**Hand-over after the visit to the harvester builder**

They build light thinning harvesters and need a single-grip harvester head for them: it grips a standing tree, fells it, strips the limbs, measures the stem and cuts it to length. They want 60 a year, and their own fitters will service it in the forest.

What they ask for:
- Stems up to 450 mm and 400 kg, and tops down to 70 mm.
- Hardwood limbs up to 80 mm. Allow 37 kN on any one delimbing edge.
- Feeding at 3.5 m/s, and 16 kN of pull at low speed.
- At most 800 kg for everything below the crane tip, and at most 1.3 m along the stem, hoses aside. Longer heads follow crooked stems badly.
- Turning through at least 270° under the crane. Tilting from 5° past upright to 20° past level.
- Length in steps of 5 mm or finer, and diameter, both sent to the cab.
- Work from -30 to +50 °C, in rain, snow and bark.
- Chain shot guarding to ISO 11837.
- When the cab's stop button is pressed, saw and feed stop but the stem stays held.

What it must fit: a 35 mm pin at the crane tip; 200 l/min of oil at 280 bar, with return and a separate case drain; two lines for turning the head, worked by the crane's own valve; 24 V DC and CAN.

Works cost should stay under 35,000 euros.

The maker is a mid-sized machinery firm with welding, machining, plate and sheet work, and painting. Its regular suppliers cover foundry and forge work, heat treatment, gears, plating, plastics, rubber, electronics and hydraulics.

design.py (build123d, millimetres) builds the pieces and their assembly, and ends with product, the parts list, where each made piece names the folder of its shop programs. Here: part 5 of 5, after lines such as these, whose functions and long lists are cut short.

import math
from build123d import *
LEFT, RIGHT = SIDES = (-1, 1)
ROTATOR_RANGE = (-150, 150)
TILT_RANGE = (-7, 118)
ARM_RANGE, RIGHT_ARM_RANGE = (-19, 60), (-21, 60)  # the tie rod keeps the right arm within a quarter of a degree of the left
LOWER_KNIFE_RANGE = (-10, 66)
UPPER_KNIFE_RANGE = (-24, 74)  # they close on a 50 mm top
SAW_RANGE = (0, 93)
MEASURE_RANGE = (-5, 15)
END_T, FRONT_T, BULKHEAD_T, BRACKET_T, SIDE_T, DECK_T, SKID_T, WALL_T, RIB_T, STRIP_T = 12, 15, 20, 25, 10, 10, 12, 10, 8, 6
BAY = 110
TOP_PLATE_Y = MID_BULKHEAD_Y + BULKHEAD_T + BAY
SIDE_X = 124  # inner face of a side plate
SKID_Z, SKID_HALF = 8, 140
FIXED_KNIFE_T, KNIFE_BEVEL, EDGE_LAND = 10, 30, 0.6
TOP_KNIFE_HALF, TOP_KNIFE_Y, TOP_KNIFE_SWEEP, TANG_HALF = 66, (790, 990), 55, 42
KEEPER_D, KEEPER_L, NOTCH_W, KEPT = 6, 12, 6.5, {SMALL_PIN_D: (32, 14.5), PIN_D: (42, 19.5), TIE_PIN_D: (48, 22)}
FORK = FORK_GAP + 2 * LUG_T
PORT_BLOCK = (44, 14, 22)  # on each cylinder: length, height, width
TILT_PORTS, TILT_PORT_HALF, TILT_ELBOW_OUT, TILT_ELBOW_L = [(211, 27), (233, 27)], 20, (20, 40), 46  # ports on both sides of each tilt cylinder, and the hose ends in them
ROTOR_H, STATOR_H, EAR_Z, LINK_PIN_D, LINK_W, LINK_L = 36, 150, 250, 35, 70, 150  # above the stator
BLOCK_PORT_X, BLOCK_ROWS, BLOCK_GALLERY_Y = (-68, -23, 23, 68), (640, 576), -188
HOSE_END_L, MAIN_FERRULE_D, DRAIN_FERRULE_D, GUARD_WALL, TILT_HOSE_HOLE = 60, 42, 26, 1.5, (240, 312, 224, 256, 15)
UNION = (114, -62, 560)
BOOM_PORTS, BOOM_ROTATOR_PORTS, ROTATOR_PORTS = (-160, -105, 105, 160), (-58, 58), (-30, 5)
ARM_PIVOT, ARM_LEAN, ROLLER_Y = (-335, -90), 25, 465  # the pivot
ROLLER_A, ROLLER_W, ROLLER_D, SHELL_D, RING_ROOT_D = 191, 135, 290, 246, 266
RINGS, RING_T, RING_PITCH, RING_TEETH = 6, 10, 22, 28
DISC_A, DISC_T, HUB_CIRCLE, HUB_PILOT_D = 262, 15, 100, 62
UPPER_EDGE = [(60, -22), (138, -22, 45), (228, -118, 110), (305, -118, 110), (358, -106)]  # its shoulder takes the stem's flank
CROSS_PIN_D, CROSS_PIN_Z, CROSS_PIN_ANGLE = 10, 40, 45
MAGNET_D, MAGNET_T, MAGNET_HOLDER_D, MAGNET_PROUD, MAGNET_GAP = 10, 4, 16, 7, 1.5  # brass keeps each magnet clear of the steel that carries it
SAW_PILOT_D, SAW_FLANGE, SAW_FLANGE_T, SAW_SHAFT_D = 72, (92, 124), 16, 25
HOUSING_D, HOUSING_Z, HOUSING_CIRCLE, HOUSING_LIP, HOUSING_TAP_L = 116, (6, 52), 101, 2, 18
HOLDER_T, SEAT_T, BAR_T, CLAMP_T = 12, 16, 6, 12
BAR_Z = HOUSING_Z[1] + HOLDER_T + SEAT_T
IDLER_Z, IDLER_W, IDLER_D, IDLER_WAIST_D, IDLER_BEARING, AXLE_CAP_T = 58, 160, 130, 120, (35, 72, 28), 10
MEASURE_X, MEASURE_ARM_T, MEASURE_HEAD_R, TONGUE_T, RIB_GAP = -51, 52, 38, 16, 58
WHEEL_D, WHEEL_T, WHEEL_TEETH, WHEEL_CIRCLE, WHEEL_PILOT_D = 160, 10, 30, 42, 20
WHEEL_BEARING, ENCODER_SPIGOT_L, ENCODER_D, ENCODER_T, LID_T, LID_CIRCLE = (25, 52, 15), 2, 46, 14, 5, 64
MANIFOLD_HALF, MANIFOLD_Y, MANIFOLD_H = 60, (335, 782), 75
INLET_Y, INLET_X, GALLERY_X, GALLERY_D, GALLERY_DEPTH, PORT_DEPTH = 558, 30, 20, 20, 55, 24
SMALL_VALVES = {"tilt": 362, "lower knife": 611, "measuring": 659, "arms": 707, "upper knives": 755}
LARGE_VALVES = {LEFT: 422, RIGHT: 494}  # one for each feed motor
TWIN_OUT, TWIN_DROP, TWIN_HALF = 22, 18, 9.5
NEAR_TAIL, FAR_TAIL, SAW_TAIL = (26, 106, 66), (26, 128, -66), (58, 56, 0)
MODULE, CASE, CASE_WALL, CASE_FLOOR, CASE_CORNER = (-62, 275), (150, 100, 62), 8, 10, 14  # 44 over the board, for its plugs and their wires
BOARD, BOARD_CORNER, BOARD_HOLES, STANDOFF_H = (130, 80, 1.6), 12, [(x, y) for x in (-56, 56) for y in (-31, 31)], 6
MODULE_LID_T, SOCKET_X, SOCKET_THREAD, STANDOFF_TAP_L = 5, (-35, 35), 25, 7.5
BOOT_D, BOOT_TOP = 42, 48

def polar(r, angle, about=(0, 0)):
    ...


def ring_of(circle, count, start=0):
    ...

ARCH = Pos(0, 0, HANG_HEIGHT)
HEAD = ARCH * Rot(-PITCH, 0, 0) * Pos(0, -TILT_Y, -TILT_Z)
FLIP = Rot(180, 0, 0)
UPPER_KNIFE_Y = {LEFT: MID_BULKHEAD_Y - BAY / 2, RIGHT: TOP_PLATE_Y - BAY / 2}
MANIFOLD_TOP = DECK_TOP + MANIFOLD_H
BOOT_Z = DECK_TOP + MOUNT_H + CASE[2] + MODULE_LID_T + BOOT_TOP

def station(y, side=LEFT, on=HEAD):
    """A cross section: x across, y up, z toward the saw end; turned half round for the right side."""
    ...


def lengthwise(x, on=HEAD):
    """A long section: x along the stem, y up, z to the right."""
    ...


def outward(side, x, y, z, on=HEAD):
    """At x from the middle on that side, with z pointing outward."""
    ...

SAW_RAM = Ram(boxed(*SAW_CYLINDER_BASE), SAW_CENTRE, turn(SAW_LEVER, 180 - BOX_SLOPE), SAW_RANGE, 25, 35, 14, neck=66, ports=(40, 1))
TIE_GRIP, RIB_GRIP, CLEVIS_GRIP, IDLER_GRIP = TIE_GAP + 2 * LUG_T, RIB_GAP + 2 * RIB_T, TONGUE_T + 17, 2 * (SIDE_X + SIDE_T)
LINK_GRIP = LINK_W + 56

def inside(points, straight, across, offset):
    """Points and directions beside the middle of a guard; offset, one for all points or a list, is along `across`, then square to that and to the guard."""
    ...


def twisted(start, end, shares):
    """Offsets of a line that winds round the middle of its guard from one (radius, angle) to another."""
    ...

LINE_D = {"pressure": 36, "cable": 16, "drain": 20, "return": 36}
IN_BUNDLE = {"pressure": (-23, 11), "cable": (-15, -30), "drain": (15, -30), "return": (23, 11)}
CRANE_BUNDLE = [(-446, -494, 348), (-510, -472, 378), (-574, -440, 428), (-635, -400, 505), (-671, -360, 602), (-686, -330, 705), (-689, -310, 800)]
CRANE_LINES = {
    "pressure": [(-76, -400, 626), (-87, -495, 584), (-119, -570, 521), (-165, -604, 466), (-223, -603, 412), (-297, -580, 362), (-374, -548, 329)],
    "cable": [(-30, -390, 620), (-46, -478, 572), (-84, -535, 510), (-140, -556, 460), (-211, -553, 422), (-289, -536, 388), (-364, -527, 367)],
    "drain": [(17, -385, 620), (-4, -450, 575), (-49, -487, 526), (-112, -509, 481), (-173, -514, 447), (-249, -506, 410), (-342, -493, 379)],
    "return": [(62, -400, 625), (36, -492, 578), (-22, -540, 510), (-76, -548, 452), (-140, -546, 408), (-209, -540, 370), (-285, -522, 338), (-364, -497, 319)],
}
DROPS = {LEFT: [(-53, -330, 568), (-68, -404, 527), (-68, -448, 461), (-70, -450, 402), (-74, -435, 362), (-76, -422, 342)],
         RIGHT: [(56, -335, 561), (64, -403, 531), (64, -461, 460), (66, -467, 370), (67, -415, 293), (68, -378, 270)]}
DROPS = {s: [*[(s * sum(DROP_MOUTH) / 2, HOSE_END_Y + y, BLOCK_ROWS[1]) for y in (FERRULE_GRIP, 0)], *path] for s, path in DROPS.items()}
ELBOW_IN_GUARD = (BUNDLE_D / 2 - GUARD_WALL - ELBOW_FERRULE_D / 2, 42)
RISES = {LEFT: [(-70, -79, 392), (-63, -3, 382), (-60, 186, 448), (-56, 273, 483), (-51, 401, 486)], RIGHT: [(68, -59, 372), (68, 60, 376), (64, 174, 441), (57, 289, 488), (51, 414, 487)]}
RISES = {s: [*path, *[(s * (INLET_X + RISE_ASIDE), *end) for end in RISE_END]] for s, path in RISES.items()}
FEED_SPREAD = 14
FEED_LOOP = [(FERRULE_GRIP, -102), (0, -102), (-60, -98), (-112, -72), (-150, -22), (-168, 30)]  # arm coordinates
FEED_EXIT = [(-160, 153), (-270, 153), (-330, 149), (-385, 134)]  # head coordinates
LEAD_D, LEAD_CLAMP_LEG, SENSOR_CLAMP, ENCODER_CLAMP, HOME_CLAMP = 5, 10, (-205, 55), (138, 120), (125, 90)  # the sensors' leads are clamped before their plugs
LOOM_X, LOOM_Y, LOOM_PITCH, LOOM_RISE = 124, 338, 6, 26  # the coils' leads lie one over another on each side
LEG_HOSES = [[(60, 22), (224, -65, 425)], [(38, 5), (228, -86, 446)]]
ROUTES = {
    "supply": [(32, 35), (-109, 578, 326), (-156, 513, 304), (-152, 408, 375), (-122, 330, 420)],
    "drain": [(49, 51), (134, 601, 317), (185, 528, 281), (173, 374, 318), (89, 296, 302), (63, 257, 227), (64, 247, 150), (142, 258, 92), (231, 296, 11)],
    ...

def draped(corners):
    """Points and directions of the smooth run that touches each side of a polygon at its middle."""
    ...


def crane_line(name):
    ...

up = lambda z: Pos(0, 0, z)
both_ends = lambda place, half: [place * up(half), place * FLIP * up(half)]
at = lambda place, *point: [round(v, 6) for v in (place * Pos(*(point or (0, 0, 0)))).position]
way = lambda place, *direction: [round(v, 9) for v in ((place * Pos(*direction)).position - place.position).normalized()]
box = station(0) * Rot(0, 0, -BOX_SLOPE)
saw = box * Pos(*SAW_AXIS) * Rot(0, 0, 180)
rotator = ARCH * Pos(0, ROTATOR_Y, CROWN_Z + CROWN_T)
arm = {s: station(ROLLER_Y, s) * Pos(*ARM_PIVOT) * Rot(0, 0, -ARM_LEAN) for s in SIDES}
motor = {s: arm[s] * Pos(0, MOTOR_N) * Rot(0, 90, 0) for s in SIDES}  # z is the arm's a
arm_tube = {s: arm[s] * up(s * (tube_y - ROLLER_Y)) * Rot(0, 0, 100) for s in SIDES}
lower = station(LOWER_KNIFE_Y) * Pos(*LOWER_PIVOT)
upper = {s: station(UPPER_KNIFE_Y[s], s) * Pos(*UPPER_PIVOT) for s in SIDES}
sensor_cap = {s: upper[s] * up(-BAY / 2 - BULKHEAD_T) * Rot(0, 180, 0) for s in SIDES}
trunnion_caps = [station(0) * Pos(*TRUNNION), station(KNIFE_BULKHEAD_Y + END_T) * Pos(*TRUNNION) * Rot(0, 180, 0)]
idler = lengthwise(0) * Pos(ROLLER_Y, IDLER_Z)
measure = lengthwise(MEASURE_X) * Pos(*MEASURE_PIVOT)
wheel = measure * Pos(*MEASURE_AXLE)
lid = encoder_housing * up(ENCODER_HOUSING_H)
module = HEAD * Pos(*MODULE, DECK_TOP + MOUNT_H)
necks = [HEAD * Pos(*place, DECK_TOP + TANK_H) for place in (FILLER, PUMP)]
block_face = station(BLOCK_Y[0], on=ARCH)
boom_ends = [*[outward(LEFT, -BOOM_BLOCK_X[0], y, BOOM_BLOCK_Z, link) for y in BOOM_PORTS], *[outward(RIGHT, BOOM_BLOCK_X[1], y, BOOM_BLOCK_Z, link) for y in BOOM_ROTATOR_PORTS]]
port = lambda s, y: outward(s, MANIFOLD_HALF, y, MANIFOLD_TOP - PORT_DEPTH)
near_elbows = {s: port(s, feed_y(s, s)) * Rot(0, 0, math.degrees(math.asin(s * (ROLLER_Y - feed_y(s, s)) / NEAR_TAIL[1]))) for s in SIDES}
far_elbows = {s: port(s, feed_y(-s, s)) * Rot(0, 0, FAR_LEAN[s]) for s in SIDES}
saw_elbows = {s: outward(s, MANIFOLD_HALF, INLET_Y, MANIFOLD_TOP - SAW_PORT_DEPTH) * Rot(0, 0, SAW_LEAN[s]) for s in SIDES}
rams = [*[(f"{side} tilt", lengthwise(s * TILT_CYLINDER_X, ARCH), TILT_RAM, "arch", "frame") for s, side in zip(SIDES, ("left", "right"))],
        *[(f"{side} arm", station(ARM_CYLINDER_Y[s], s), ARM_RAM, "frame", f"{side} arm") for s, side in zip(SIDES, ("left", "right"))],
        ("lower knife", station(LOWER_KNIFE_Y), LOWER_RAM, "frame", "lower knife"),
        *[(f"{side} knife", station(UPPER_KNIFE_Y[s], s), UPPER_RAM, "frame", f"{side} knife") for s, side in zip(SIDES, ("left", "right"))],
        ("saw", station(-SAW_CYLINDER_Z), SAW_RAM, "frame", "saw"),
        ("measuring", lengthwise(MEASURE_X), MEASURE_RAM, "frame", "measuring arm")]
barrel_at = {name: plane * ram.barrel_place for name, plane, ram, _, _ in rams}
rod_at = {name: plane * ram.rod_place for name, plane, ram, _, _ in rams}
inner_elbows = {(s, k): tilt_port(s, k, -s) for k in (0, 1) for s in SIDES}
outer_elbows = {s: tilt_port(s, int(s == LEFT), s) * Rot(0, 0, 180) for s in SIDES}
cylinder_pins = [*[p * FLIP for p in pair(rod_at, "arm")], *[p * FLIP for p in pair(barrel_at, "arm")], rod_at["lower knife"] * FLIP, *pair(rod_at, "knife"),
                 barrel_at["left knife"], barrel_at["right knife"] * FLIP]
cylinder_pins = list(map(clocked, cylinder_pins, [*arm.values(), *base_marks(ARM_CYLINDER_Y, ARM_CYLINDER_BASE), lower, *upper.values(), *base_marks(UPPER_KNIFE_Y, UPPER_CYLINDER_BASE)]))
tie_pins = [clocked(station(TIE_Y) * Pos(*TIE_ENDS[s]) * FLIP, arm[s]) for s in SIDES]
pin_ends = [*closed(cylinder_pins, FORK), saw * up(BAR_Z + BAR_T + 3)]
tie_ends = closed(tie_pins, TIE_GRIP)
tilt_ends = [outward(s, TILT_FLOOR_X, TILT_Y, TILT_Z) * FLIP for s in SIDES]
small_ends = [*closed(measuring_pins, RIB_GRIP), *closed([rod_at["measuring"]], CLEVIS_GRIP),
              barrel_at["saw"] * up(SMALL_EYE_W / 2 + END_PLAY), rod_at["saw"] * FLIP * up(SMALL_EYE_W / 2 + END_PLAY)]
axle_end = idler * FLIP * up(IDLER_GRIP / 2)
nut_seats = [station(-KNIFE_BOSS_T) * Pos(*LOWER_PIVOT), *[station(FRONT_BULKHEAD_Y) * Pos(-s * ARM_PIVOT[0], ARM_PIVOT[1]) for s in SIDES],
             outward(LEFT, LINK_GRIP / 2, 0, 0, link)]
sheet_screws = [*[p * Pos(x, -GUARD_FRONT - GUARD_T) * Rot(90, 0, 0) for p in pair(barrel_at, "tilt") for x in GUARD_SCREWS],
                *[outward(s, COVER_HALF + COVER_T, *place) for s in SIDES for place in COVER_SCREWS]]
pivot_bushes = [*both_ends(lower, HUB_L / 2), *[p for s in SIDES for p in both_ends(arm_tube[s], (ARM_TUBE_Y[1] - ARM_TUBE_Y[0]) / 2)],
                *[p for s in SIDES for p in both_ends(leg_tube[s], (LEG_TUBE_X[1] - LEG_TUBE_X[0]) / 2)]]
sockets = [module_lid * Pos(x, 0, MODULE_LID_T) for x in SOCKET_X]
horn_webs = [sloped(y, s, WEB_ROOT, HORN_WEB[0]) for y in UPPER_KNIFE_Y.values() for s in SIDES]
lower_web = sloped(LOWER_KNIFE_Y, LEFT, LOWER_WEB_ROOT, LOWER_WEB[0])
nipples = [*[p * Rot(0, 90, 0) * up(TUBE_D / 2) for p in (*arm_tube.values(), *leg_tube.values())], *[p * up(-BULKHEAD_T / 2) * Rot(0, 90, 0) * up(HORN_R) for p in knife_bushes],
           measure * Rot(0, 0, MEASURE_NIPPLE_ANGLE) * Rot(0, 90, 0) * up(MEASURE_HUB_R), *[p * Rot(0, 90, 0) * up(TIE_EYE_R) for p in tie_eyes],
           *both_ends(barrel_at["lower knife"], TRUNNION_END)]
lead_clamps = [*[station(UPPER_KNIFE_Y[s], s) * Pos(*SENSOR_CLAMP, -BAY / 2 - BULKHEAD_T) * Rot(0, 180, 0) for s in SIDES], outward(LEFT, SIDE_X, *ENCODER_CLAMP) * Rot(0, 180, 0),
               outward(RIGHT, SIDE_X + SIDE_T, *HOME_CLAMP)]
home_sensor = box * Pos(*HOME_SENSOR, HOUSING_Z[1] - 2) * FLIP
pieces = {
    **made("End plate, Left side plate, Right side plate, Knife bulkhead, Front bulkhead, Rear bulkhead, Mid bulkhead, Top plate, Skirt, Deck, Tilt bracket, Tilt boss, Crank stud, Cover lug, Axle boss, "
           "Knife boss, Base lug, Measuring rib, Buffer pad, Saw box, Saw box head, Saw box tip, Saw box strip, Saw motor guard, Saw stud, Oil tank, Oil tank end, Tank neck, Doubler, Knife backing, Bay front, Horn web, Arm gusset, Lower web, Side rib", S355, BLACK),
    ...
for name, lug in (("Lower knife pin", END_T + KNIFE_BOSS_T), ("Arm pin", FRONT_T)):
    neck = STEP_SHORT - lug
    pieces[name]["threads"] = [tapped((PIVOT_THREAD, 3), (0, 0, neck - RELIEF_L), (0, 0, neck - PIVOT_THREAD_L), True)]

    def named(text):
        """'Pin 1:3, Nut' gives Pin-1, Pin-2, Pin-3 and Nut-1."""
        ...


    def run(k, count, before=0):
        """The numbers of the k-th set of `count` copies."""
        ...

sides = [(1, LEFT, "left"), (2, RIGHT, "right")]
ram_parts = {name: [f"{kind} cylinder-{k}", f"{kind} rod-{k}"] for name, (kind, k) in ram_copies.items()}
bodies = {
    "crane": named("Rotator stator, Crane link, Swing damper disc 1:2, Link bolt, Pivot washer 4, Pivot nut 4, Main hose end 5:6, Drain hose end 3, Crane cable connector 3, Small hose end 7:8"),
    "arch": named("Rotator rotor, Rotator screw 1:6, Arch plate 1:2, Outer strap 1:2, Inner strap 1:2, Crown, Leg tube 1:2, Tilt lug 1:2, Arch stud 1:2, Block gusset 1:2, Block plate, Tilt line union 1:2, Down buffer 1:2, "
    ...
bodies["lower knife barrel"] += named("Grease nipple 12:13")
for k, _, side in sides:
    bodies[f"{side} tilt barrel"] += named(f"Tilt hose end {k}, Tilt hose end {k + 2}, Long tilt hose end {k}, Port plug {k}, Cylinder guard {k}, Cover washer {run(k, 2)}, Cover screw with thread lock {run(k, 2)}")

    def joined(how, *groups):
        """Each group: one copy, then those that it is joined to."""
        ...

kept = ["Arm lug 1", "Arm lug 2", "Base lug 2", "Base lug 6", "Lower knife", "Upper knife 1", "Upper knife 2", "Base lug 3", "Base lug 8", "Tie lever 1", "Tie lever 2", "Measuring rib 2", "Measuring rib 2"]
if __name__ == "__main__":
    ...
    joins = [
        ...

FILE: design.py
        *joined("press", "Lower knife, Pivot bush 1:2", *[f"Arm tube {k}, Pivot bush {run(k, 2, 2)}" for k in (1, 2)], *[f"Leg tube {k}, Pivot bush {run(k, 2, 6)}" for k in (1, 2)],
                "Mid bulkhead, Knife bush 1, Knife bush 3", "Rear bulkhead, Knife bush 2", "Top plate, Knife bush 4", *[f"Spring pin {k}, Upper knife {k}, Upper knife pin {k}" for k in (1, 2)],
                "Measuring arm, Measuring bush 1:2, Wheel bearing outer 1:2", "Wheel shaft, Wheel bearing inner 1:2", "Inner roller, Roller bearing outer 1:2", "Swing housing, Swing bearing outer 1:2",
                "Tie rod, Tie bush 1:2", *[f"Trunnion cap {k}, Trunnion bush {k}" for k in (1, 2)],
                *[f"{lug}, Keeper {k}" for k, lug in enumerate(kept, 1)]),
        *joined("snap", "Swing circlip, Saw motor", "Wheel circlip, Wheel shaft"),
        *joined("tie", "Pressure hose guard, Main hose end 1", "Return hose guard, Main hose end 2", "Drain hose guard, Drain hose end 1", "Cable guard, Crane cable connector 1",
                "Left drop guard, Crane cable connector 2", "Right drop guard, Drain hose end 2", "Crane hose guard, Pressure hose guard, Return hose guard", "Hose strap, Return hose guard",
                *[f"Feed loop guard {k}, Feed motor {k}" for k in (1, 2)], "Left rise guard, Inlet elbow 1", "Right rise guard, Inlet elbow 2"),
        *joined("clamp", *[f"Feed hose clamp {k}, Feed exit guard {k}" for k in (1, 2)]),
        *joined("glue", *[f"Magnet holder {k}, Sensor magnet {k}, {shaft}" for k, shaft in enumerate(("Upper knife pin 1", "Upper knife pin 2", "Wheel shaft"), 1)]),
    ]

    def hinge(name, on, place, span=None, moves=None, sense=1):
        return {"name": name, "type": "hinge", "on": on, "moves": moves or name, "at": at(place), "axis": way(place, 0, 0, sense), **({"range": list(span)} if span else {})}

    joints = [
        hinge("rotator", "crane", rotator, ROTATOR_RANGE, "arch"),  # its stops are inside it, 5 degrees further
        hinge("tilt", "arch", lengthwise(0, ARCH), TILT_RANGE, "frame"),
        *[hinge(f"{side} arm", "frame", arm[s], ARM_RANGE if s == LEFT else RIGHT_ARM_RANGE, sense=-1) for _, s, side in sides],
        *[hinge(f"{side} roller", f"{side} arm", motor[s] * up(DISC_A), sense=s) for _, s, side in sides],
        *[hinge(f"{side} knife", "frame", upper[s], UPPER_KNIFE_RANGE, sense=-1) for _, s, side in sides],
        hinge("lower knife", "frame", lower, LOWER_KNIFE_RANGE, sense=-1),
        hinge("saw", "frame", saw * up(sum(HOUSING_Z) / 2), SAW_RANGE),
        hinge("sprocket", "frame", saw * up(BAR_Z)),
        hinge("inner roller", "frame", idler),
        hinge("measuring arm", "frame", measure, MEASURE_RANGE),
        hinge("measuring wheel", "measuring arm", wheel * up(MEASURE_ARM_T / 4)),
        hinge("tie rod", "left arm", tie_pins[0]),
        *[hinge(f"{name} barrel", base, barrel_at[name]) for name, _, _, base, _ in rams],
        *[{"name": f"{name} rod", "type": "slide", "on": f"{name} barrel", "moves": f"{name} rod", "at": at(barrel_at[name], ram.front, 0, 0), "axis": way(barrel_at[name], 1, 0, 0),
           "range": [ram.shortest - ram.length, ram.longest - ram.length]} for name, _, ram, _, _ in rams],
    ]
    loops = [{"between": ["tie rod", "right arm"], "at": at(tie_pins[1]), "axis": way(tie_pins[1], 0, 0, 1)},
             *[{"between": [f"{name} rod", driven], "at": at(rod_at[name]), "axis": way(rod_at[name], 0, 0, 1)} for name, _, _, _, driven in rams]]

    # Rated and peak: motors at 250 and 280 bar. Cylinders, pushing on their shortest lever: tilt, arms and knives at 200 and 250 bar,
    # bar feed at 60 and 120, measuring arm at 50 and 100. Closed centres hold arms and knives; tilt and measuring arm float when their valves are off.
    # The stem turns inner roller and measuring wheel.
    def drive(joint, by, rated, peak, speed):
        return {"joint": joint, "by": by, "rated": rated, "peak": peak, "speed": speed}

    drives = [
        drive("rotator", named("Rotator stator, Rotator rotor"), 1800, 2000, 150),
        drive("tilt", ram_parts["left tilt"], 3000, 3700, 90),  # both cylinders drive it and give these figures together
        *[drive(f"{side} arm", ram_parts[f"{side} arm"], 4000, 5000, 80) for _, _, side in sides],
        *[drive(f"{side} roller", named(f"Feed motor {k}, Feed motor hub {k}"), 1340, 1500, 1580) for k, _, side in sides],
        *[drive(f"{side} knife", ram_parts[f"{side} knife"], 2000, 3100, 100) for _, _, side in sides],
        drive("lower knife", ram_parts["lower knife"], 1800, 2300, 100),
        drive("saw", ram_parts["saw"], 170, 340, 90),
        drive("sprocket", named("Saw motor, Saw motor shaft"), 65, 75, 54000),
        drive("measuring arm", ram_parts["measuring"], 200, 400, 60),
    ]

    # ------------------------------------------------------------ order of assembly
    def put(text, place=None, direction=(0, 0, 1), travel=60, *out):
        """out: the further moves, in head coordinates, that bring it into the open."""
        step = {"put": [text] if text[0] == "@" else named(text)}
        if out:
            return {**step, "path": [move(place, [travel * v for v in Vector(direction).normalized()]), *[move(HEAD, m) for m in out]]}
        return {**step, "from": way(place, *direction), "travel": travel} if place else step

    def move(place, vector):
        return [round(v * Vector(vector).length, 3) for v in way(place, *vector)]

    def put_along(text, place, *moves):
        return {**put(text), "path": [move(place, m) for m in moves]}

    def wound(text):
        return {**put(text), "in_place": "wound"}

    def group(name, *steps):
        return {"group": name, "steps": list(steps)}

    def closing(washer, screw, place, travel=22, *out):
        return [put(washer, place, Z, travel, *out), put(screw, place, Z, travel, *out)]

    def cylinder_pin(k):
        pin_out, screw_out = ways_out.get(k, ((), ()))
        return [put(f"Keeper {k}", cylinder_pins[k - 1], Z, KEEPER_L, *pin_out), put(f"Cylinder pin {k}", cylinder_pins[k - 1], Z, FORK + 2, *pin_out), *closing(f"Pin washer {k}", f"Pin screw {k}", pin_ends[k - 1], 22, *screw_out)]

    def nut(k, *out):
        return closing(f"Pivot washer {k}", f"Pivot nut {k}", nut_seats[k - 1], 36, *out)

    def bushes(first):
        return [put(f"Pivot bush {k}", pivot_bushes[k - 1], travel=40) for k in (first, first + 1)]

    def bearing(name, k, place, direction, travel):
        return put(f"{name} inner {k}, {name} outer {k}", place, direction, travel)

    def cylinder_of(name):
        return ", ".join(part.replace("-", " ") for part in ram_parts[name])

    X, Y, Z, BACK, DOWN = (1, 0, 0), (0, 1, 0), (0, 0, 1), (0, -1, 0), (0, 0, -1)
    ways_out = {3: ([(0, 10, 0), (-30, 0, 0), (0, 0, -300)], [(0, -36, 0), (0, 0, 300)]), 4: ([(0, -24, 0), (45, 0, 0), (0, 0, -300)], []), **dict.fromkeys((8, 9), ([(0, 0, 50), (0, 300, 0)], []))}  # of a cylinder's pin, and of its screw
    window_way = {1: [(150, 0, 0)], 2: [(0, 0, -8), (150, 0, 0)]}  # of the measuring pins, through the side plate
    frame_welding = [
        put("End plate"), put("Knife boss, Doubler, Saw stud", HEAD, BACK), put("Reverse knife", HEAD, BACK), put("Left side plate, Right side plate", HEAD, Y),
        put("Axle boss 1:2", HEAD, DOWN, 100), put("Base lug 1:8", HEAD, Z, 160), put("Front bulkhead, Rear bulkhead, Mid bulkhead", HEAD, Z, 360), put("Top plate", HEAD, Y),
        put("Measuring rib 1:2", HEAD, Z, 180), put("Knife bulkhead", HEAD, (-1, 0, 0)), put("Skirt", HEAD, (-1, 0, 0.6)), group("skid", put("Skid"), put("Knife backing", HEAD)),
        put("@skid", HEAD, DOWN, 40), *[put(f"Horn web {k}", web, X, 160) for k, web in enumerate(horn_webs, 1)], put("Arm gusset 1:2", HEAD, DOWN, 130), put("Lower web", lower_web, X, 60, (0, 0, -200)),
        put("Side rib 1:2", HEAD, Z, 120), put("Lead clamp 1:4", HEAD, Z, 160), put("Deck", HEAD, Z, 130),
        put("Oil tank", HEAD, Z, 150), put("Oil tank end 1:2", HEAD, Z, 150), put("Tank neck 1:2", HEAD), put("Bay front", HEAD, Z, 130),  # the tank is welded all round and leak-tested while the deck is still bare
        *[step for k, s, side in sides for step in (group(f"{side} bracket", put(f"Tilt bracket {k}"), put(f"Tilt boss {k}, Crank stud {k}, Cover lug {run(k, 2)}", HEAD, (s, 0, 0))),
                                                    put(f"@{side} bracket", HEAD, Z, 220), put(f"Feed hose clamp {k}", HEAD, (s, 0, 0)))],
        put("Buffer pad 1:2", HEAD), group("saw box", put("Saw box"), put("Chain shot guard", box, (0, -1, -1))),
        put("Saw box head, Saw box tip", HEAD, BACK), put("@saw box", HEAD, BACK, 180), put("Saw box strip", HEAD, BACK), put("Saw motor guard", HEAD, Y),
    ]
    arch_welding = [
        put("Arch plate 2"), put("Outer strap 1:2, Inner strap 1:2", ARCH, BACK, 100), put("Arch plate 1", ARCH, BACK), put("Crown", ARCH),
        *[put(f"Leg tube {k}", ARCH, (s, 0, 0), 90) for k, s, _ in sides], put("Tilt lug 1:2, Block gusset 1:2, Tilt line union 1:2", ARCH, BACK),
        *[put(f"Arch stud {k}", ARCH, (s, 0, 0)) for k, s, _ in sides], put("Block plate", ARCH, BACK),
    ]

    def arm_group(k, s, side):
        lug, plain = (f"{side.title()} {end} cheek" for end in ("front", "rear")[::-s])
        return group(f"{side} arm", put(f"Arm tube {k}"), put(f"Arm lug {k}", arm[s], Z, 110), put(lug, arm[s], Z, 70), put(plain, arm[s], DOWN, 70), put(f"Tie lever {k}", HEAD, Y, 30),
                     put(f"Arm belly {k}", arm[s], BACK), put(f"Motor plate {k}", motor[s]), put(f"Keeper {9 + k}", HEAD, Y, KEEPER_L), *bushes(1 + 2 * k), put(f"Grease nipple {k}", arm_tube[s], X, 20),
                     put(f"Feed motor {k}, Feed motor hub {k}", motor[s], Z, 180), put(f"Feed motor screw {run(k, 8)}", motor[s], Z, 110),
                     group(f"{side} roller", put(f"Roller shell {k}"), put(f"Roller disc {k}", motor[s], Z, 70), *[put(f"Roller ring {(k - 1) * RINGS + j + 1}", motor[s], Z, 140) for j in range(RINGS)]),
                     put(f"@{side} roller", motor[s], Z, 100), put(f"Roller screw {run(k, 5)}", motor[s], Z, 90))

    def knife_steps(k, s, side):
        name = f"{side} knife"
        return [*[put(f"Knife bush {2 * k - 1 + j}", p, Z, 20) for j, p in enumerate(both_ends(upper[s], -BAY / 2))], put(f"Grease nipple {run(k, 2, 4)}", nipples[2 + 2 * k], Z, 15),
                group(name, put(f"Upper knife {k}"), put(cylinder_of(name), upper[s], (-1, 1, 0), 80), *cylinder_pin(5 + k)),
                put_along(f"@{name}", station(0, s), (-45, -8, 0), (-450, -83, 0)), *cylinder_pin(7 + k),
                group(f"{side} knife pin", put(f"Upper knife pin {k}"), put(f"Magnet holder {k}", upper[s], DOWN, 10), put(f"Sensor magnet {k}", upper[s], DOWN, 10)),
                put(f"@{side} knife pin", HEAD, Y, TOP_PLATE_Y - UPPER_KNIFE_Y[s] + BAY),
                put(f"Spring pin {k}", upper[s] * Rot(0, 0, CROSS_PIN_ANGLE), (-1, 0, 0), 70), put(f"Sensor cap {k}", sensor_cap[s], Z, 20),
                put(f"Sensor cap screw {run(k, 3)}", sensor_cap[s], Z, 25, (0, 0, 250)), put(f"Diameter sensor {k}", sensor_cap[s], Z, 25), put(f"Diameter sensor nut {k}", sensor_cap[s], Z, 25)]

    order = [
        *frame_welding,
        put("Manifold", HEAD, Z, 150), put("Manifold screw 1:4", HEAD, DOWN, 25), put("Large plug 3:4", HEAD, BACK, 20), put("Large plug 5:6", HEAD, Y, 20),
        *[put(f"Feed adaptor {k}, Feed adaptor {k + 2}", HEAD, (s, 0, 0), 13, (0, 0, 200)) for k, s, _ in sides],
        *[put(f"Twin adaptor {k}, Twin adaptor {k + 2}, Small hose end {k}, Small hose end {k + 2}, Small hose end {k + 4}, Saw hose end {k}", HEAD, (s, 0, 0), 14) for k, s, _ in sides],
        put("Motor valve 1:2", HEAD), put("Motor valve screw 1:8", HEAD, Z, 90),
        put("Inlet elbow 1:2", HEAD, Z, 100),  # before the small valves, which leaves the spanner room
        put("Float valve 2, Function valve 1:3", HEAD), put("Function valve screw 5:20", HEAD, Z, 90),
        put("Top knife", HEAD, DOWN), put("Top knife screw 1:4", HEAD, DOWN), put("Tilt buffer 1:2, Filler cap", HEAD, Z, 20), put("Chain oil pump", HEAD, Z, 120),
        group("tie rod", put("Tie rod"), put("Tie bush 1:2", HEAD, BACK, 25), *[put(f"Grease nipple {k}", nipples[k - 1], Z, 15) for k in (10, 11)]), put_along("@tie rod", HEAD, (160, 0, 0), (0, 0, 43.5), (450, 0, 0)),
        *[step for k, s, side in sides for step in (put_along(cylinder_of(f"{side} arm"), station(0, s), (-45, -13, 0), (0, -8, 0), (-250, -75, 0)), *cylinder_pin(2 + k))],
        *[put(f"Feed hose end {k}", near_elbows[s], BACK, 24 if s == LEFT else 14, (-s * 75, 0, 0), (0, 0, -300)) for k, s, _ in sides],
        *[put(f"Crossing hose end {k}", far_elbows[s], BACK, 14, (0, 0, -24), (-s * 26, 0, 0), (0, 0, -300)) for k, s, _ in sides],
        group("inner roller", put("Inner roller"), bearing("Roller bearing", 1, idler, DOWN, 35), put("Axle spacer", idler, Z, 145), bearing("Roller bearing", 2, idler, Z, 35)), put("@inner roller", HEAD, DOWN, 140),
        put("Inner roller axle", idler, Z, IDLER_GRIP + 5), *closing("Axle cap", "Axle screw with thread lock", axle_end, 40),
        group("measuring unit", put("Measuring arm"), put("Measuring bush 1", measure, Z, 20), put("Measuring bush 2", measure, DOWN, 20), bearing("Wheel bearing", 2, wheel, DOWN, 20), put("Wheel spacer", wheel, Z, 40), bearing("Wheel bearing", 1, wheel, Z, 20),
              put("Grease nipple 9", nipples[8], Z, 15), put("Wheel shaft", wheel, Z, 60), put("Wheel circlip", wheel, DOWN, 30), put("Magnet holder 3", wheel, DOWN, 30), put("Sensor magnet 3", wheel, DOWN, 30), put("Measuring wheel", wheel, Z, 20), put("Wheel screw 1:4", wheel, Z, 25),
              put("Encoder housing", lid, Z, 20), put("Length encoder", lid, Z, 20), put("Encoder pad", lid, Z, 20), put("Encoder lid", lid, Z, 20), put("Encoder lid screw 1:4", lid, Z, 45), put(cylinder_of("measuring"), measure, Y, 50),
              put("Clevis pin", measure, Z, 40), *closing("Small pin washer 3", "Small pin screw 3", small_ends[2], 20)),
        put("@measuring unit", HEAD, DOWN, 220),
        *[step for k in (1, 2) for step in (put(f"Keeper {11 + k}", measure, Z, KEEPER_L, *window_way[k]), put(f"Measuring pin {k}", measure, Z, RIB_GRIP + 5, *window_way[k]), *closing(f"Small pin washer {k}", f"Small pin screw {k}", small_ends[0], 70))],
        group("saw swing", put("Bar holder"), put("Saw stud 2", saw, DOWN, 20), put(cylinder_of("saw"), saw, DOWN, 25), *closing("Small pin washer 5", "Small pin screw 5", small_ends[4]),
              group("swing housing", put("Swing housing"), bearing("Swing bearing", 1, saw, DOWN, 20), put("Swing spacer", saw, Z, 35), bearing("Swing bearing", 2, saw, Z, 20)), put("@swing housing", saw, DOWN, 50), put("Holder screw 1:6", saw, Z, 30),
              put("Chain tensioner", saw, Z, 20), put("Tensioner screw 1:4", saw, Z, 30)),
        put_along("@saw swing", saw, (0, 0, 50), (0, 20, 0), (70, 300, 0)), put_along("Saw motor, Saw motor shaft", saw, (0, 0, -105), (0, 300, 0)), put("Saw motor screw 1:4", saw, DOWN, 200), put("Bar home sensor", saw, DOWN, 70), put("Home sensor nut", saw, DOWN, 25),
        put_along("Swing circlip", saw, (0, 0, 45), (0, 200, 0)), *closing("Small pin washer 4", "Small pin screw 4", small_ends[3]),
        put("Sprocket", saw, Z, 25), *closing("Pin washer 10", "Pin screw 10", pin_ends[9]), put_along("Saw bar", saw, (0, 0, 20), (0, 200, 0)), wound("Saw chain"),
        put("Bar clamp", saw, Y, 200), put("Bar bolt 1:2", saw, Z, 48), put("Chain catcher", saw, Y, 200), *closing("Stud washer 5", "Catcher screw", saw, 35),
        *[step for k, s, side in sides for step in (
            arm_group(k, s, side), put(f"@{side} arm", station(0, s), (-1, -1, 0), 350), put(f"Arm pin {k}", HEAD, Y, 370), *nut(1 + k), *cylinder_pin(k),
            put(f"Tie pin {k}", tie_pins[k - 1], Z, TIE_GRIP + 2), group(f"{side} tie screw", put(f"Tie pin screw {k}"), put(f"Stud washer {5 + k}", tie_ends[k - 1], DOWN, 25)),
            put(f"@{side} tie screw", tie_ends[k - 1], Z, 18, (s * 200, 0, 0)))],
        *[step for side in sides for step in knife_steps(*side)],
        group("lower knife", put("Lower knife"), *bushes(1), put(cylinder_of("lower knife"), lower, (-0.5, 1, 0), 80), *cylinder_pin(5)), put("@lower knife", barrel_at["lower knife"], X, 260),
        *[step for k, cap in enumerate(trunnion_caps, 1) for step in (
            group(f"trunnion cap {k}", put(f"Trunnion cap {k}"), put(f"Trunnion bush {k}", cap, DOWN, 20)), put(f"@trunnion cap {k}", cap, Z, 35), put(f"Trunnion screw {run(k, 3)}", cap, Z, 22))],
        *[put(f"Grease nipple {k}", nipples[k - 1], Z, 35) for k in (12, 13)], put("Lower knife pin", HEAD, Y, 183, (-150, 0, 0)), *nut(1), put("Pin nipple", lower, DOWN, 25),
        put("Module mount 1:4", HEAD, Z, 15),
        group("module", put("Module case"), put("Standoff 1:4", module, Z, 35), put("Control board", module, Z, 25), put("Board screw 1:4", module, Z, 25), put("Module gasket", module, Z, 10),
              group("module lid", put("Module lid"), put("Loom socket 1:2, Loom plug 1:2", module, Z, 15)),  # the sockets' tails are plugged onto the board before the lid goes down
              put("@module lid", module, Z, 10), put("Module lid screw 1:4", module, Z, 20)),
        put("@module", HEAD, Z, 120), put("Module screw 1:4", HEAD, Z, 75),
        group("arch", *arch_welding, *bushes(7), *bushes(9), put("Grease nipple 3:4", ARCH, BACK, 15), put("Down buffer 1:2", ARCH, BACK, 15), put("Junction block", ARCH, BACK), put("Junction block screw 1:2", ARCH, BACK, 70),
              put("Main hose end 1:4, Drain hose end 1:2, Crane cable connector 1:2", ARCH, BACK, 25), put("Large plug 1:2, Small plug 1:2", ARCH, Z, 20),
              put("Rotator rotor, Rotator stator", ARCH, Z, 20), put("Rotator screw 1:6", ARCH, DOWN, 150), put("Swing damper disc 1:2", ARCH, Z, 90), put("Crane link", ARCH, Z, 90),
              put("Link bolt", ARCH, X, LINK_GRIP + 40), *nut(4)),
        put("@arch", ARCH, Z, 350),
        *[step for k, s, side in sides for step in (
            put(f"Tilt pin {k}", ARCH, (s, 0, 0), 155), *closing(f"Tilt pin washer {k}", f"Tilt pin screw with thread lock {k}", tilt_ends[k - 1], 36, (0, 0, 300)), put(cylinder_of(f"{side} tilt"), ARCH, (s, 0, 0), 40),
            *closing(f"Stud washer {k}, Stud washer {2 + k}", f"Stud screw {k}, Stud screw {2 + k}", outward(s, 0, 0, 0), 30),
            put(f"Tilt hose end {k}, Long tilt hose end {k}", ARCH, (-s, 0, 0), 14), put(f"Port plug {k}, Tilt hose end {k + 2}", ARCH, (s, 0, 0), 14),
            put(f"Cylinder guard {k}", barrel_at[f"{side} tilt"], BACK), *closing(f"Cover washer {run(k, 2)}", f"Cover screw with thread lock {run(k, 2)}", sheet_screws[0]))],
        put("Float valve 1", HEAD), put("Function valve screw 1:4", HEAD, Z, 90),
        put("Valve cover", HEAD, Z, 140, (0, 750, 0)), *[step for k, s, _ in sides for step in closing(f"Cover washer {run(k, 2, 4)}", f"Cover screw with thread lock {run(k, 2, 4)}", outward(s, 0, 0, 0))],
        put("Main hose end 5:6, Drain hose end 3, Crane cable connector 3", ARCH, (-1, 0, 0), 25), put("Small hose end 7:8", ARCH, X, 25),
        *[wound(name) for name in ("Left rise guard, Right rise guard", "Left drop guard, Right drop guard", "Feed loop guard 1:2, Feed exit guard 1:2", "Pressure hose guard", "Drain hose guard", "Cable guard",
                                   "Return hose guard", "Crane hose guard", "Hose strap")],
    ]

    # ------------------------------------------------------------ hoses and cables
    def laid(body, place, stops):
        return [[body, at(place, *point), way(place, *direction)] for point, direction in stops]

    def leaving(body, port, sense=1):
        """A port is a place whose z points out of it."""
        return [[body, at(port), way(port, 0, 0, sense)]]

    def cable(d, *runs):
        return {"d": d, "finish": "black rubber", "through": [stop for part in runs for stop in part]}

    def between(start, end, route, on=HEAD, carried=0):
        """The run from one (body, port) to another; all but its last `carried` points go with the first one's body."""
        (out, into), corners = route[0], [(on * Pos(*c)).position for c in route[1:]]
        stops = draped([start[1].position, (start[1] * up(out)).position, *corners, (end[1] * up(into)).position, end[1].position])
        return laid(start[0], Location(), stops[:-1 - carried]) + laid(end[0], Location(), stops[-1 - carried:-1]) + leaving(*end, -1)

    def routed(name, start, end, carried=0):
        return between(start, end, ROUTES[name], carried=carried)

    def ram_port(name, k, face):
        ram = next(r[2] for r in rams if r[0] == name)
        (start, side), (length, height, width) = ram.ports, PORT_BLOCK
        return f"{name} barrel", barrel_at[name] * Pos(start + length * (1 + 2 * k) / 4, side * (ram.tube + height) / 2) * Rot(90 - 90 * face, 0, 0) * up(width / 2)

    def tilt_end(side, elbow, k):
        return f"{side} tilt barrel", elbow * Pos(-TILT_ELBOW_L, 0, TILT_ELBOW_OUT[k]) * Rot(0, -90, 0)

    def outlet(valve_name, s):
        return "frame", port(s, SMALL_VALVES[valve_name]) * up(HOSE_END_L / 2)

    def twin(valve_name, s, k):
        return "frame", HEAD * Pos(s * (MANIFOLD_HALF + TWIN_OUT), SMALL_VALVES[valve_name] + k * TWIN_HALF, MANIFOLD_TOP - PORT_DEPTH - TWIN_DROP) * FLIP

    def union(s, k, face):
        return "arch", outward(s, UNION[0], UNION[1], UNION[2] + 10 * k, ARCH) * Rot(90 - 90 * face, 0, 0) * up(42)

    def saw_valve(x, y):
        return "frame", saw * Pos(x, y, -END_T - SAW_FLANGE_T - 160) * FLIP

    def tail_end(elbow, out, drop, reach):
        return "frame", elbow * Pos(0, -drop, out + reach) * (Rot(90, 0, 0) if not reach else FLIP if reach < 0 else Location())

    def feed_hose(s, side, k):
        """The near hose (k = 1) enters the guard over the one that has crossed, and they come out side by side."""
        way_out = inside(FEED_EXIT, [0], Z, twisted((k * FEED_SPREAD, 90), (k * FEED_SPREAD, 0), (0, 0.5, 0.8, 1)))
        start = tail_end(near_elbows[s], *NEAR_TAIL) if k > 0 else tail_end(far_elbows[-s], *FAR_TAIL)
        crossing = laid("frame", station(ROLLER_Y, s), [((-SIDE_X, way_out[0][0].Y - 1, 0), (-1, 0, 0))]) * (k < 0)
        return cable(24, leaving(*start), crossing, laid("frame", station(ROLLER_Y, s), way_out[1:]), laid(f"{side} arm", arm[s], inside(FEED_LOOP[::-1], [-1], Z, (k * FEED_SPREAD, 0))[:-1]))

    def sensor_lead(name, plug, clamp, end):
        mouths = [("frame", clamp * up(LEAD_CLAMP_LEG + LEAD_D / 2 + 2) * Rot(90 * sense, 0, 0) * up(10)) for sense in SIDES]
        return cable(LEAD_D, routed(f"{name} 1", plug, mouths[0]), routed(f"{name} 2", mouths[1], end))

    def block_wires():
        x, ports = BLOCK_PORT_X[1], [block_face * Pos(BLOCK_PORT_X[1], z, -12) * FLIP for z in BLOCK_ROWS]
        turns = [((x, BLOCK_GALLERY_Y - 12, BLOCK_ROWS[0] + 1), Y), ((x, BLOCK_GALLERY_Y + 1, BLOCK_ROWS[0] - 12), DOWN), ((x, BLOCK_GALLERY_Y + 1, BLOCK_ROWS[1] + 12), DOWN), ((x, BLOCK_GALLERY_Y - 12, BLOCK_ROWS[1] - 1), BACK)]
        return cable(4, leaving("arch", ports[0]), laid("arch", ARCH, turns), leaving("arch", ports[1], -1))

    def crane_hose(k, name):
        run = inside(crane_line(name), [0, -1], Z, (0, 0))[1:] + inside(CRANE_BUNDLE, [0], Y, IN_BUNDLE[name])[2:]
        return cable(LINE_D[name], laid("arch", ARCH, run), leaving("crane", boom_ends[k] * up(HOSE_END_L), -1))

    def rise(s, start, end):
        """Start and end are (radius, angle) from the outer side of the guard toward its underside."""
        return inside(RISES[s], [-1], X, [(s * out, down) for out, down in twisted(start, end, (0, 0.1, 0.3, 0.55, 0.85, 1, 1))])

    def drop(k, s, start, end):
        mouth = block_face * Pos(BLOCK_PORT_X[k], BLOCK_ROWS[1], HOSE_END_L)
        return leaving("arch", mouth) + laid("arch", ARCH, inside(DROPS[s], [0], X, polar(s * start[0], start[1]))[3:]) + laid("frame", HEAD, rise(s, start, end)[:-1])

    def thin_line(k, s, name, end):
        """Cable and drain leave their guards beside the elbows."""
        twist = (26, -180), (31, -10)
        point, direction = rise(s, *twist)[-1]
        return cable(LINE_D["cable" if s == LEFT else name], drop(k, s, *twist), routed(name, ("frame", HEAD * Location(Plane(point, z_dir=direction))), end))

    def coil_lead(s, k, y, plug_x, z):
        start, rise = sockets[1] * Pos(s * LOOM_PITCH * (3 - k), -s * LOOM_PITCH / 2, BOOT_TOP), LOOM_RISE + LOOM_PITCH * k
        lane = [(MODULE[0], LOOM_Y - 24) if s == LEFT else (50, MODULE[1]), (s * LOOM_X, min(LOOM_Y, y - 46)), *[(s * LOOM_X, y - 50)] * (k > 1)]  # on the left they pass behind the first plug
        return cable(LEAD_D, between(("frame", start), ("frame", outward(s, plug_x, y, z)), [(rise, LOOM_X - plug_x), *[(*p, BOOT_Z + rise) for p in lane]]))

    sensor_plugs = [("frame", sockets[0] * Pos(*p, BOOT_TOP)) for p in ring_of(30, 4, 45)]
    saw_ports = [barrel_at["saw"] * Pos(SAW_RAM.ports[0] + PORT_BLOCK[0], (SAW_RAM.tube + PORT_BLOCK[1]) / 2, s * PORT_BLOCK[2] / 4) * Rot(0, 90, 0) for s in (RIGHT, LEFT)]  # in the block's end, clear of the chain
    tensioner = [("saw", saw * Pos(x, -28, BAR_Z - SEAT_T / 2) * Rot(90, 0, 0)) for x in (80, 96)]
    pump_ports = [("frame", necks[1] * up(34) * Rot(0, 0, angle) * Rot(-90, 0, 0) * up(16)) for angle in (0, 180)]
    stations = sorted([(y, 76, MANIFOLD_TOP + 66) for y in SMALL_VALVES.values()] + [(y, 90, MANIFOLD_TOP + 84) for y in LARGE_VALVES.values()])

    # Oil: 280 bar and 200 l/min from the crane, through the link's bulkhead, to the manifold, and back through the return; the saw motor's case has its own drain.
    # The crane's own valve turns the rotator, by the bulkhead's two middle ports.
    # A valve's left port feeds the cap ends of its cylinders and its right port their rod ends, pairs in parallel. The tilt's pair is joined over the arch, and fed the other way round.
    # Each feed motor has its own valve, 99 l/min at 4 m/s, where valve and ways take 25 bar; together they pull 19 kN at 250 bar, up to 2.5 m/s.
    # The saw's 171 l/min go straight from the galleries to the saw valve on its motor, which also works bar feed, chain tension and chain oil.
    # 24 V, 10 A rail: from the carrier through its stop button, the crane cable and the junction block, with CAN, to the first loom plug, a 15 A fuse and a surge clamp.
    # The stop button cuts it: saw and feed stop, arms and knives stay shut on the stem, and the tilt floats.
    # 5 V, 0.5 A rail: the board's regulator, for the processor, the length encoder and the two diameter sensors.
    # Each of the 15 coils (0.8 or 1.2 A) has a two-core lead from the second loom plug: tilt, two feeds, lower knife, measuring wheel, arms and upper knives two each, the saw one.
    # One core is on ground, the other on a protected high-side switch that reports its current; a master switch feeds them all, so that no single fault moves a valve.
    # Inputs, each by its own lead to the first loom plug: length encoder (two tracks), diameter sensors (analogue), bar home sensor (24 V).
    cables = [
        *[crane_hose(k, name) for k, name in enumerate(CRANE_LINES)],
        *[cable(13, between(("crane", rotator * Pos(104, y, ROTOR_H + STATOR_H - 45) * Rot(0, 90, 0)), ("crane", end * up(HOSE_END_L / 2)), [(80, 170)])) for y, end in zip(ROTATOR_PORTS, boom_ends[4:])],
        *[cable(36, drop(k, s, (10, 0), (ELBOW_IN_GUARD[0], 180 - ELBOW_IN_GUARD[1]))) for k, s in ((0, LEFT), (3, RIGHT))],
        block_wires(),
        thin_line(1, LEFT, "supply", ("frame", sockets[0] * up(BOOT_TOP))),
        thin_line(2, RIGHT, "drain", saw_valve(20, 18)),
        *[feed_hose(s, side, k) for _, s, side in sides for k in SIDES],
        *[cable(13, routed(f"{side} tilt", outlet("tilt", s), tilt_end(side, outer_elbows[s], 0), 4)) for _, s, side in sides],
        *[cable(13, between(union(s, 1 - 2 * k, 1), tilt_end(side, inner_elbows[s, k], k), [ends, *[(s * x, y, z) for x, y, z in corners]], ARCH)) for _, s, side in sides for k, (ends, *corners) in enumerate(LEG_HOSES)],
        *[cable(13, leaving(*union(LEFT, k, -1)), leaving(*union(RIGHT, k, -1), -1)) for k in SIDES],
        *[cable(13, routed(f"{side} {part} {k + 1}", twin(valve_name, SIDES[k], s if part == "knife" else -s), ram_port(f"{side} {part}", k, s if part == "arm" else -1)))
          for part, valve_name in (("arm", "arms"), ("knife", "upper knives")) for _, s, side in sides for k in (0, 1)],
        *[cable(d, routed(f"{name} {k + 1}", outlet(name, SIDES[k]), ram_port(name, k, face))) for name, d, face in (("lower knife", 13, -1), ("measuring", 10, 1)) for k in (0, 1)],
        *[cable(24, routed(f"saw motor {k}", tail_end(saw_elbows[s], *SAW_TAIL), ("frame", saw * Pos(84, 18 * s, -END_T - SAW_FLANGE_T - 136) * Rot(0, 90, 0)))) for k, s, _ in sides],
        *[cable(10, routed(f"saw {k + 1}", saw_valve(72 - 16 * k, -28), ("saw barrel", saw_ports[k]))) for k in (0, 1)],
        cable(8, routed("tensioner", saw_valve(40, -28), tensioner[0], 2)),
        cable(8, routed("pump", saw_valve(66, 0), pump_ports[0])),
        cable(8, routed("chain oil", pump_ports[1], tensioner[1], 2)),
        sensor_lead("encoder", sensor_plugs[0], lead_clamps[2], ("measuring arm", lid * up(LID_T + 4))),
        sensor_lead("bar home", sensor_plugs[3], lead_clamps[3], ("frame", home_sensor * up(84))),
        *[sensor_lead(f"{side} diameter", sensor_plugs[k], lead_clamps[k - 1], ("frame", sensor_cap[s] * up(MAGNET_PROUD + MAGNET_GAP + 44))) for k, s, side in sides],
        *[coil_lead(s, k, *place) for s in SIDES for k, place in enumerate(stations)],
        cable(LEAD_D, routed("saw coil", ("frame", sockets[1] * Pos(0, -14, BOOT_TOP)), saw_valve(52, 26))),
        *[cable(8, leaving("frame", p * FLIP * up(MODULE_LID_T + 1)), leaving("frame", p * FLIP * up(MODULE_LID_T + CASE[2] - CASE_FLOOR - STANDOFF_H - BOARD[2]))) for p in sockets],
    ]

    opened = {"left arm": 58, "left knife": 70, "right knife": 70, "lower knife": 62, "measuring arm": 14}
    shut = dict.fromkeys(opened, 0)
    pose = lambda tilt, rotator, saw, grip=shut: {"tilt": tilt, "rotator": rotator, "saw": saw, **grip}
    fed = lambda mm: {"left roller": mm * 360 / (math.pi * ROLLER_D), "right roller": mm * 360 / (math.pi * ROLLER_D), "inner roller": -mm * 360 / (math.pi * IDLER_WAIST_D), "measuring wheel": -mm * 360 / (math.pi * WHEEL_D)}
    product = {
        "name": "Forestry harvester head", "yearly": 60, "part_of": "forest harvester", "stands": False, "mounted": ["Crane link-1"],
        "pieces": pieces, "bodies": bodies, "joins": joins, "joints": joints, "loops": loops, "drives": drives, "order": order, "cables": cables,
        "stops": [{"joint": "tilt", "at": end, "between": named(pair_met)} for end, pair_met in zip(TILT_RANGE, ("Crank stud 1, Down buffer 1", "Arch plate 2, Tilt buffer 1"))],
        "bends": [named(f"Feed exit guard {k}, Feed loop guard {k}") for k in (1, 2)] + [named(f"{side} drop guard, {side} rise guard") for side in ("Left", "Right")],
        "tools": [{"on": "Inner roller-1", "at": at(idler, 0, -IDLER_WAIST_D / 2, 0), "payload_kg": 400}],
        "carries": [{"on": named("Roller shell 1:2"), "newtons": 4000}],
        "show": [{"move": pose(110, 40, 0, opened), "seconds": 1.4}, {"move": pose(110, 40, 0), "seconds": 0.7}, {"move": {**pose(110, 40, 90), "sprocket": 1800}, "seconds": 0.7},
                 {"move": {**pose(110, 40, 0), "sprocket": 2880}, "seconds": 0.4}, {"move": pose(15, 0, 0), "seconds": 1.2}, {"move": {**pose(15, 0, 0), **fed(2000)}, "seconds": 1.2, "steady": True},
                 {"move": {**pose(15, 0, 70), "sprocket": 4320}, "seconds": 0.6}, {"move": {**pose(0, 0, 0), "sprocket": 5400}, "seconds": 0.4}],
        "spec": {"grams": 700000, "volts": 24, "use": "vehicle, outdoor", "celsius": [-30, 50],  # 650 kg and an estimated 50 kg of rotator and link
                 # A hardwood branch of 80 mm on a knife, and the pump's pressure. The rollers and the stem's own momentum oppose the branch, not the rotator
                 "loads": [{"on": "Upper knife-1", "newtons": 37000, "way": way(HEAD, *BACK), "at": at(upper[LEFT], *UPPER_EDGE[2][:2], 0)},
                           {"on": "Top knife-1", "newtons": 37000, "way": way(HEAD, *BACK), "at": at(HEAD, 0, TOP_KNIFE_Y[1], SKID_Z - FIXED_KNIFE_T)},
                           {"in": "Manifold-1", "bar": 280}, {"in": "Junction block-1", "bar": 280}],
                 "flows": [{"of": "hydraulic oil", "bar": bar, "bore": clear, **{end: at(block_face, BLOCK_PORT_X[k], z, HOSE_END_L - 5) for end, z in zip(("in", "out"), BLOCK_ROWS[::sense])}}
                           for k, bar, clear, sense in ((0, 280, 19, 1), (2, 3, 9, -1), (3, 20, 19, -1))]},
    }
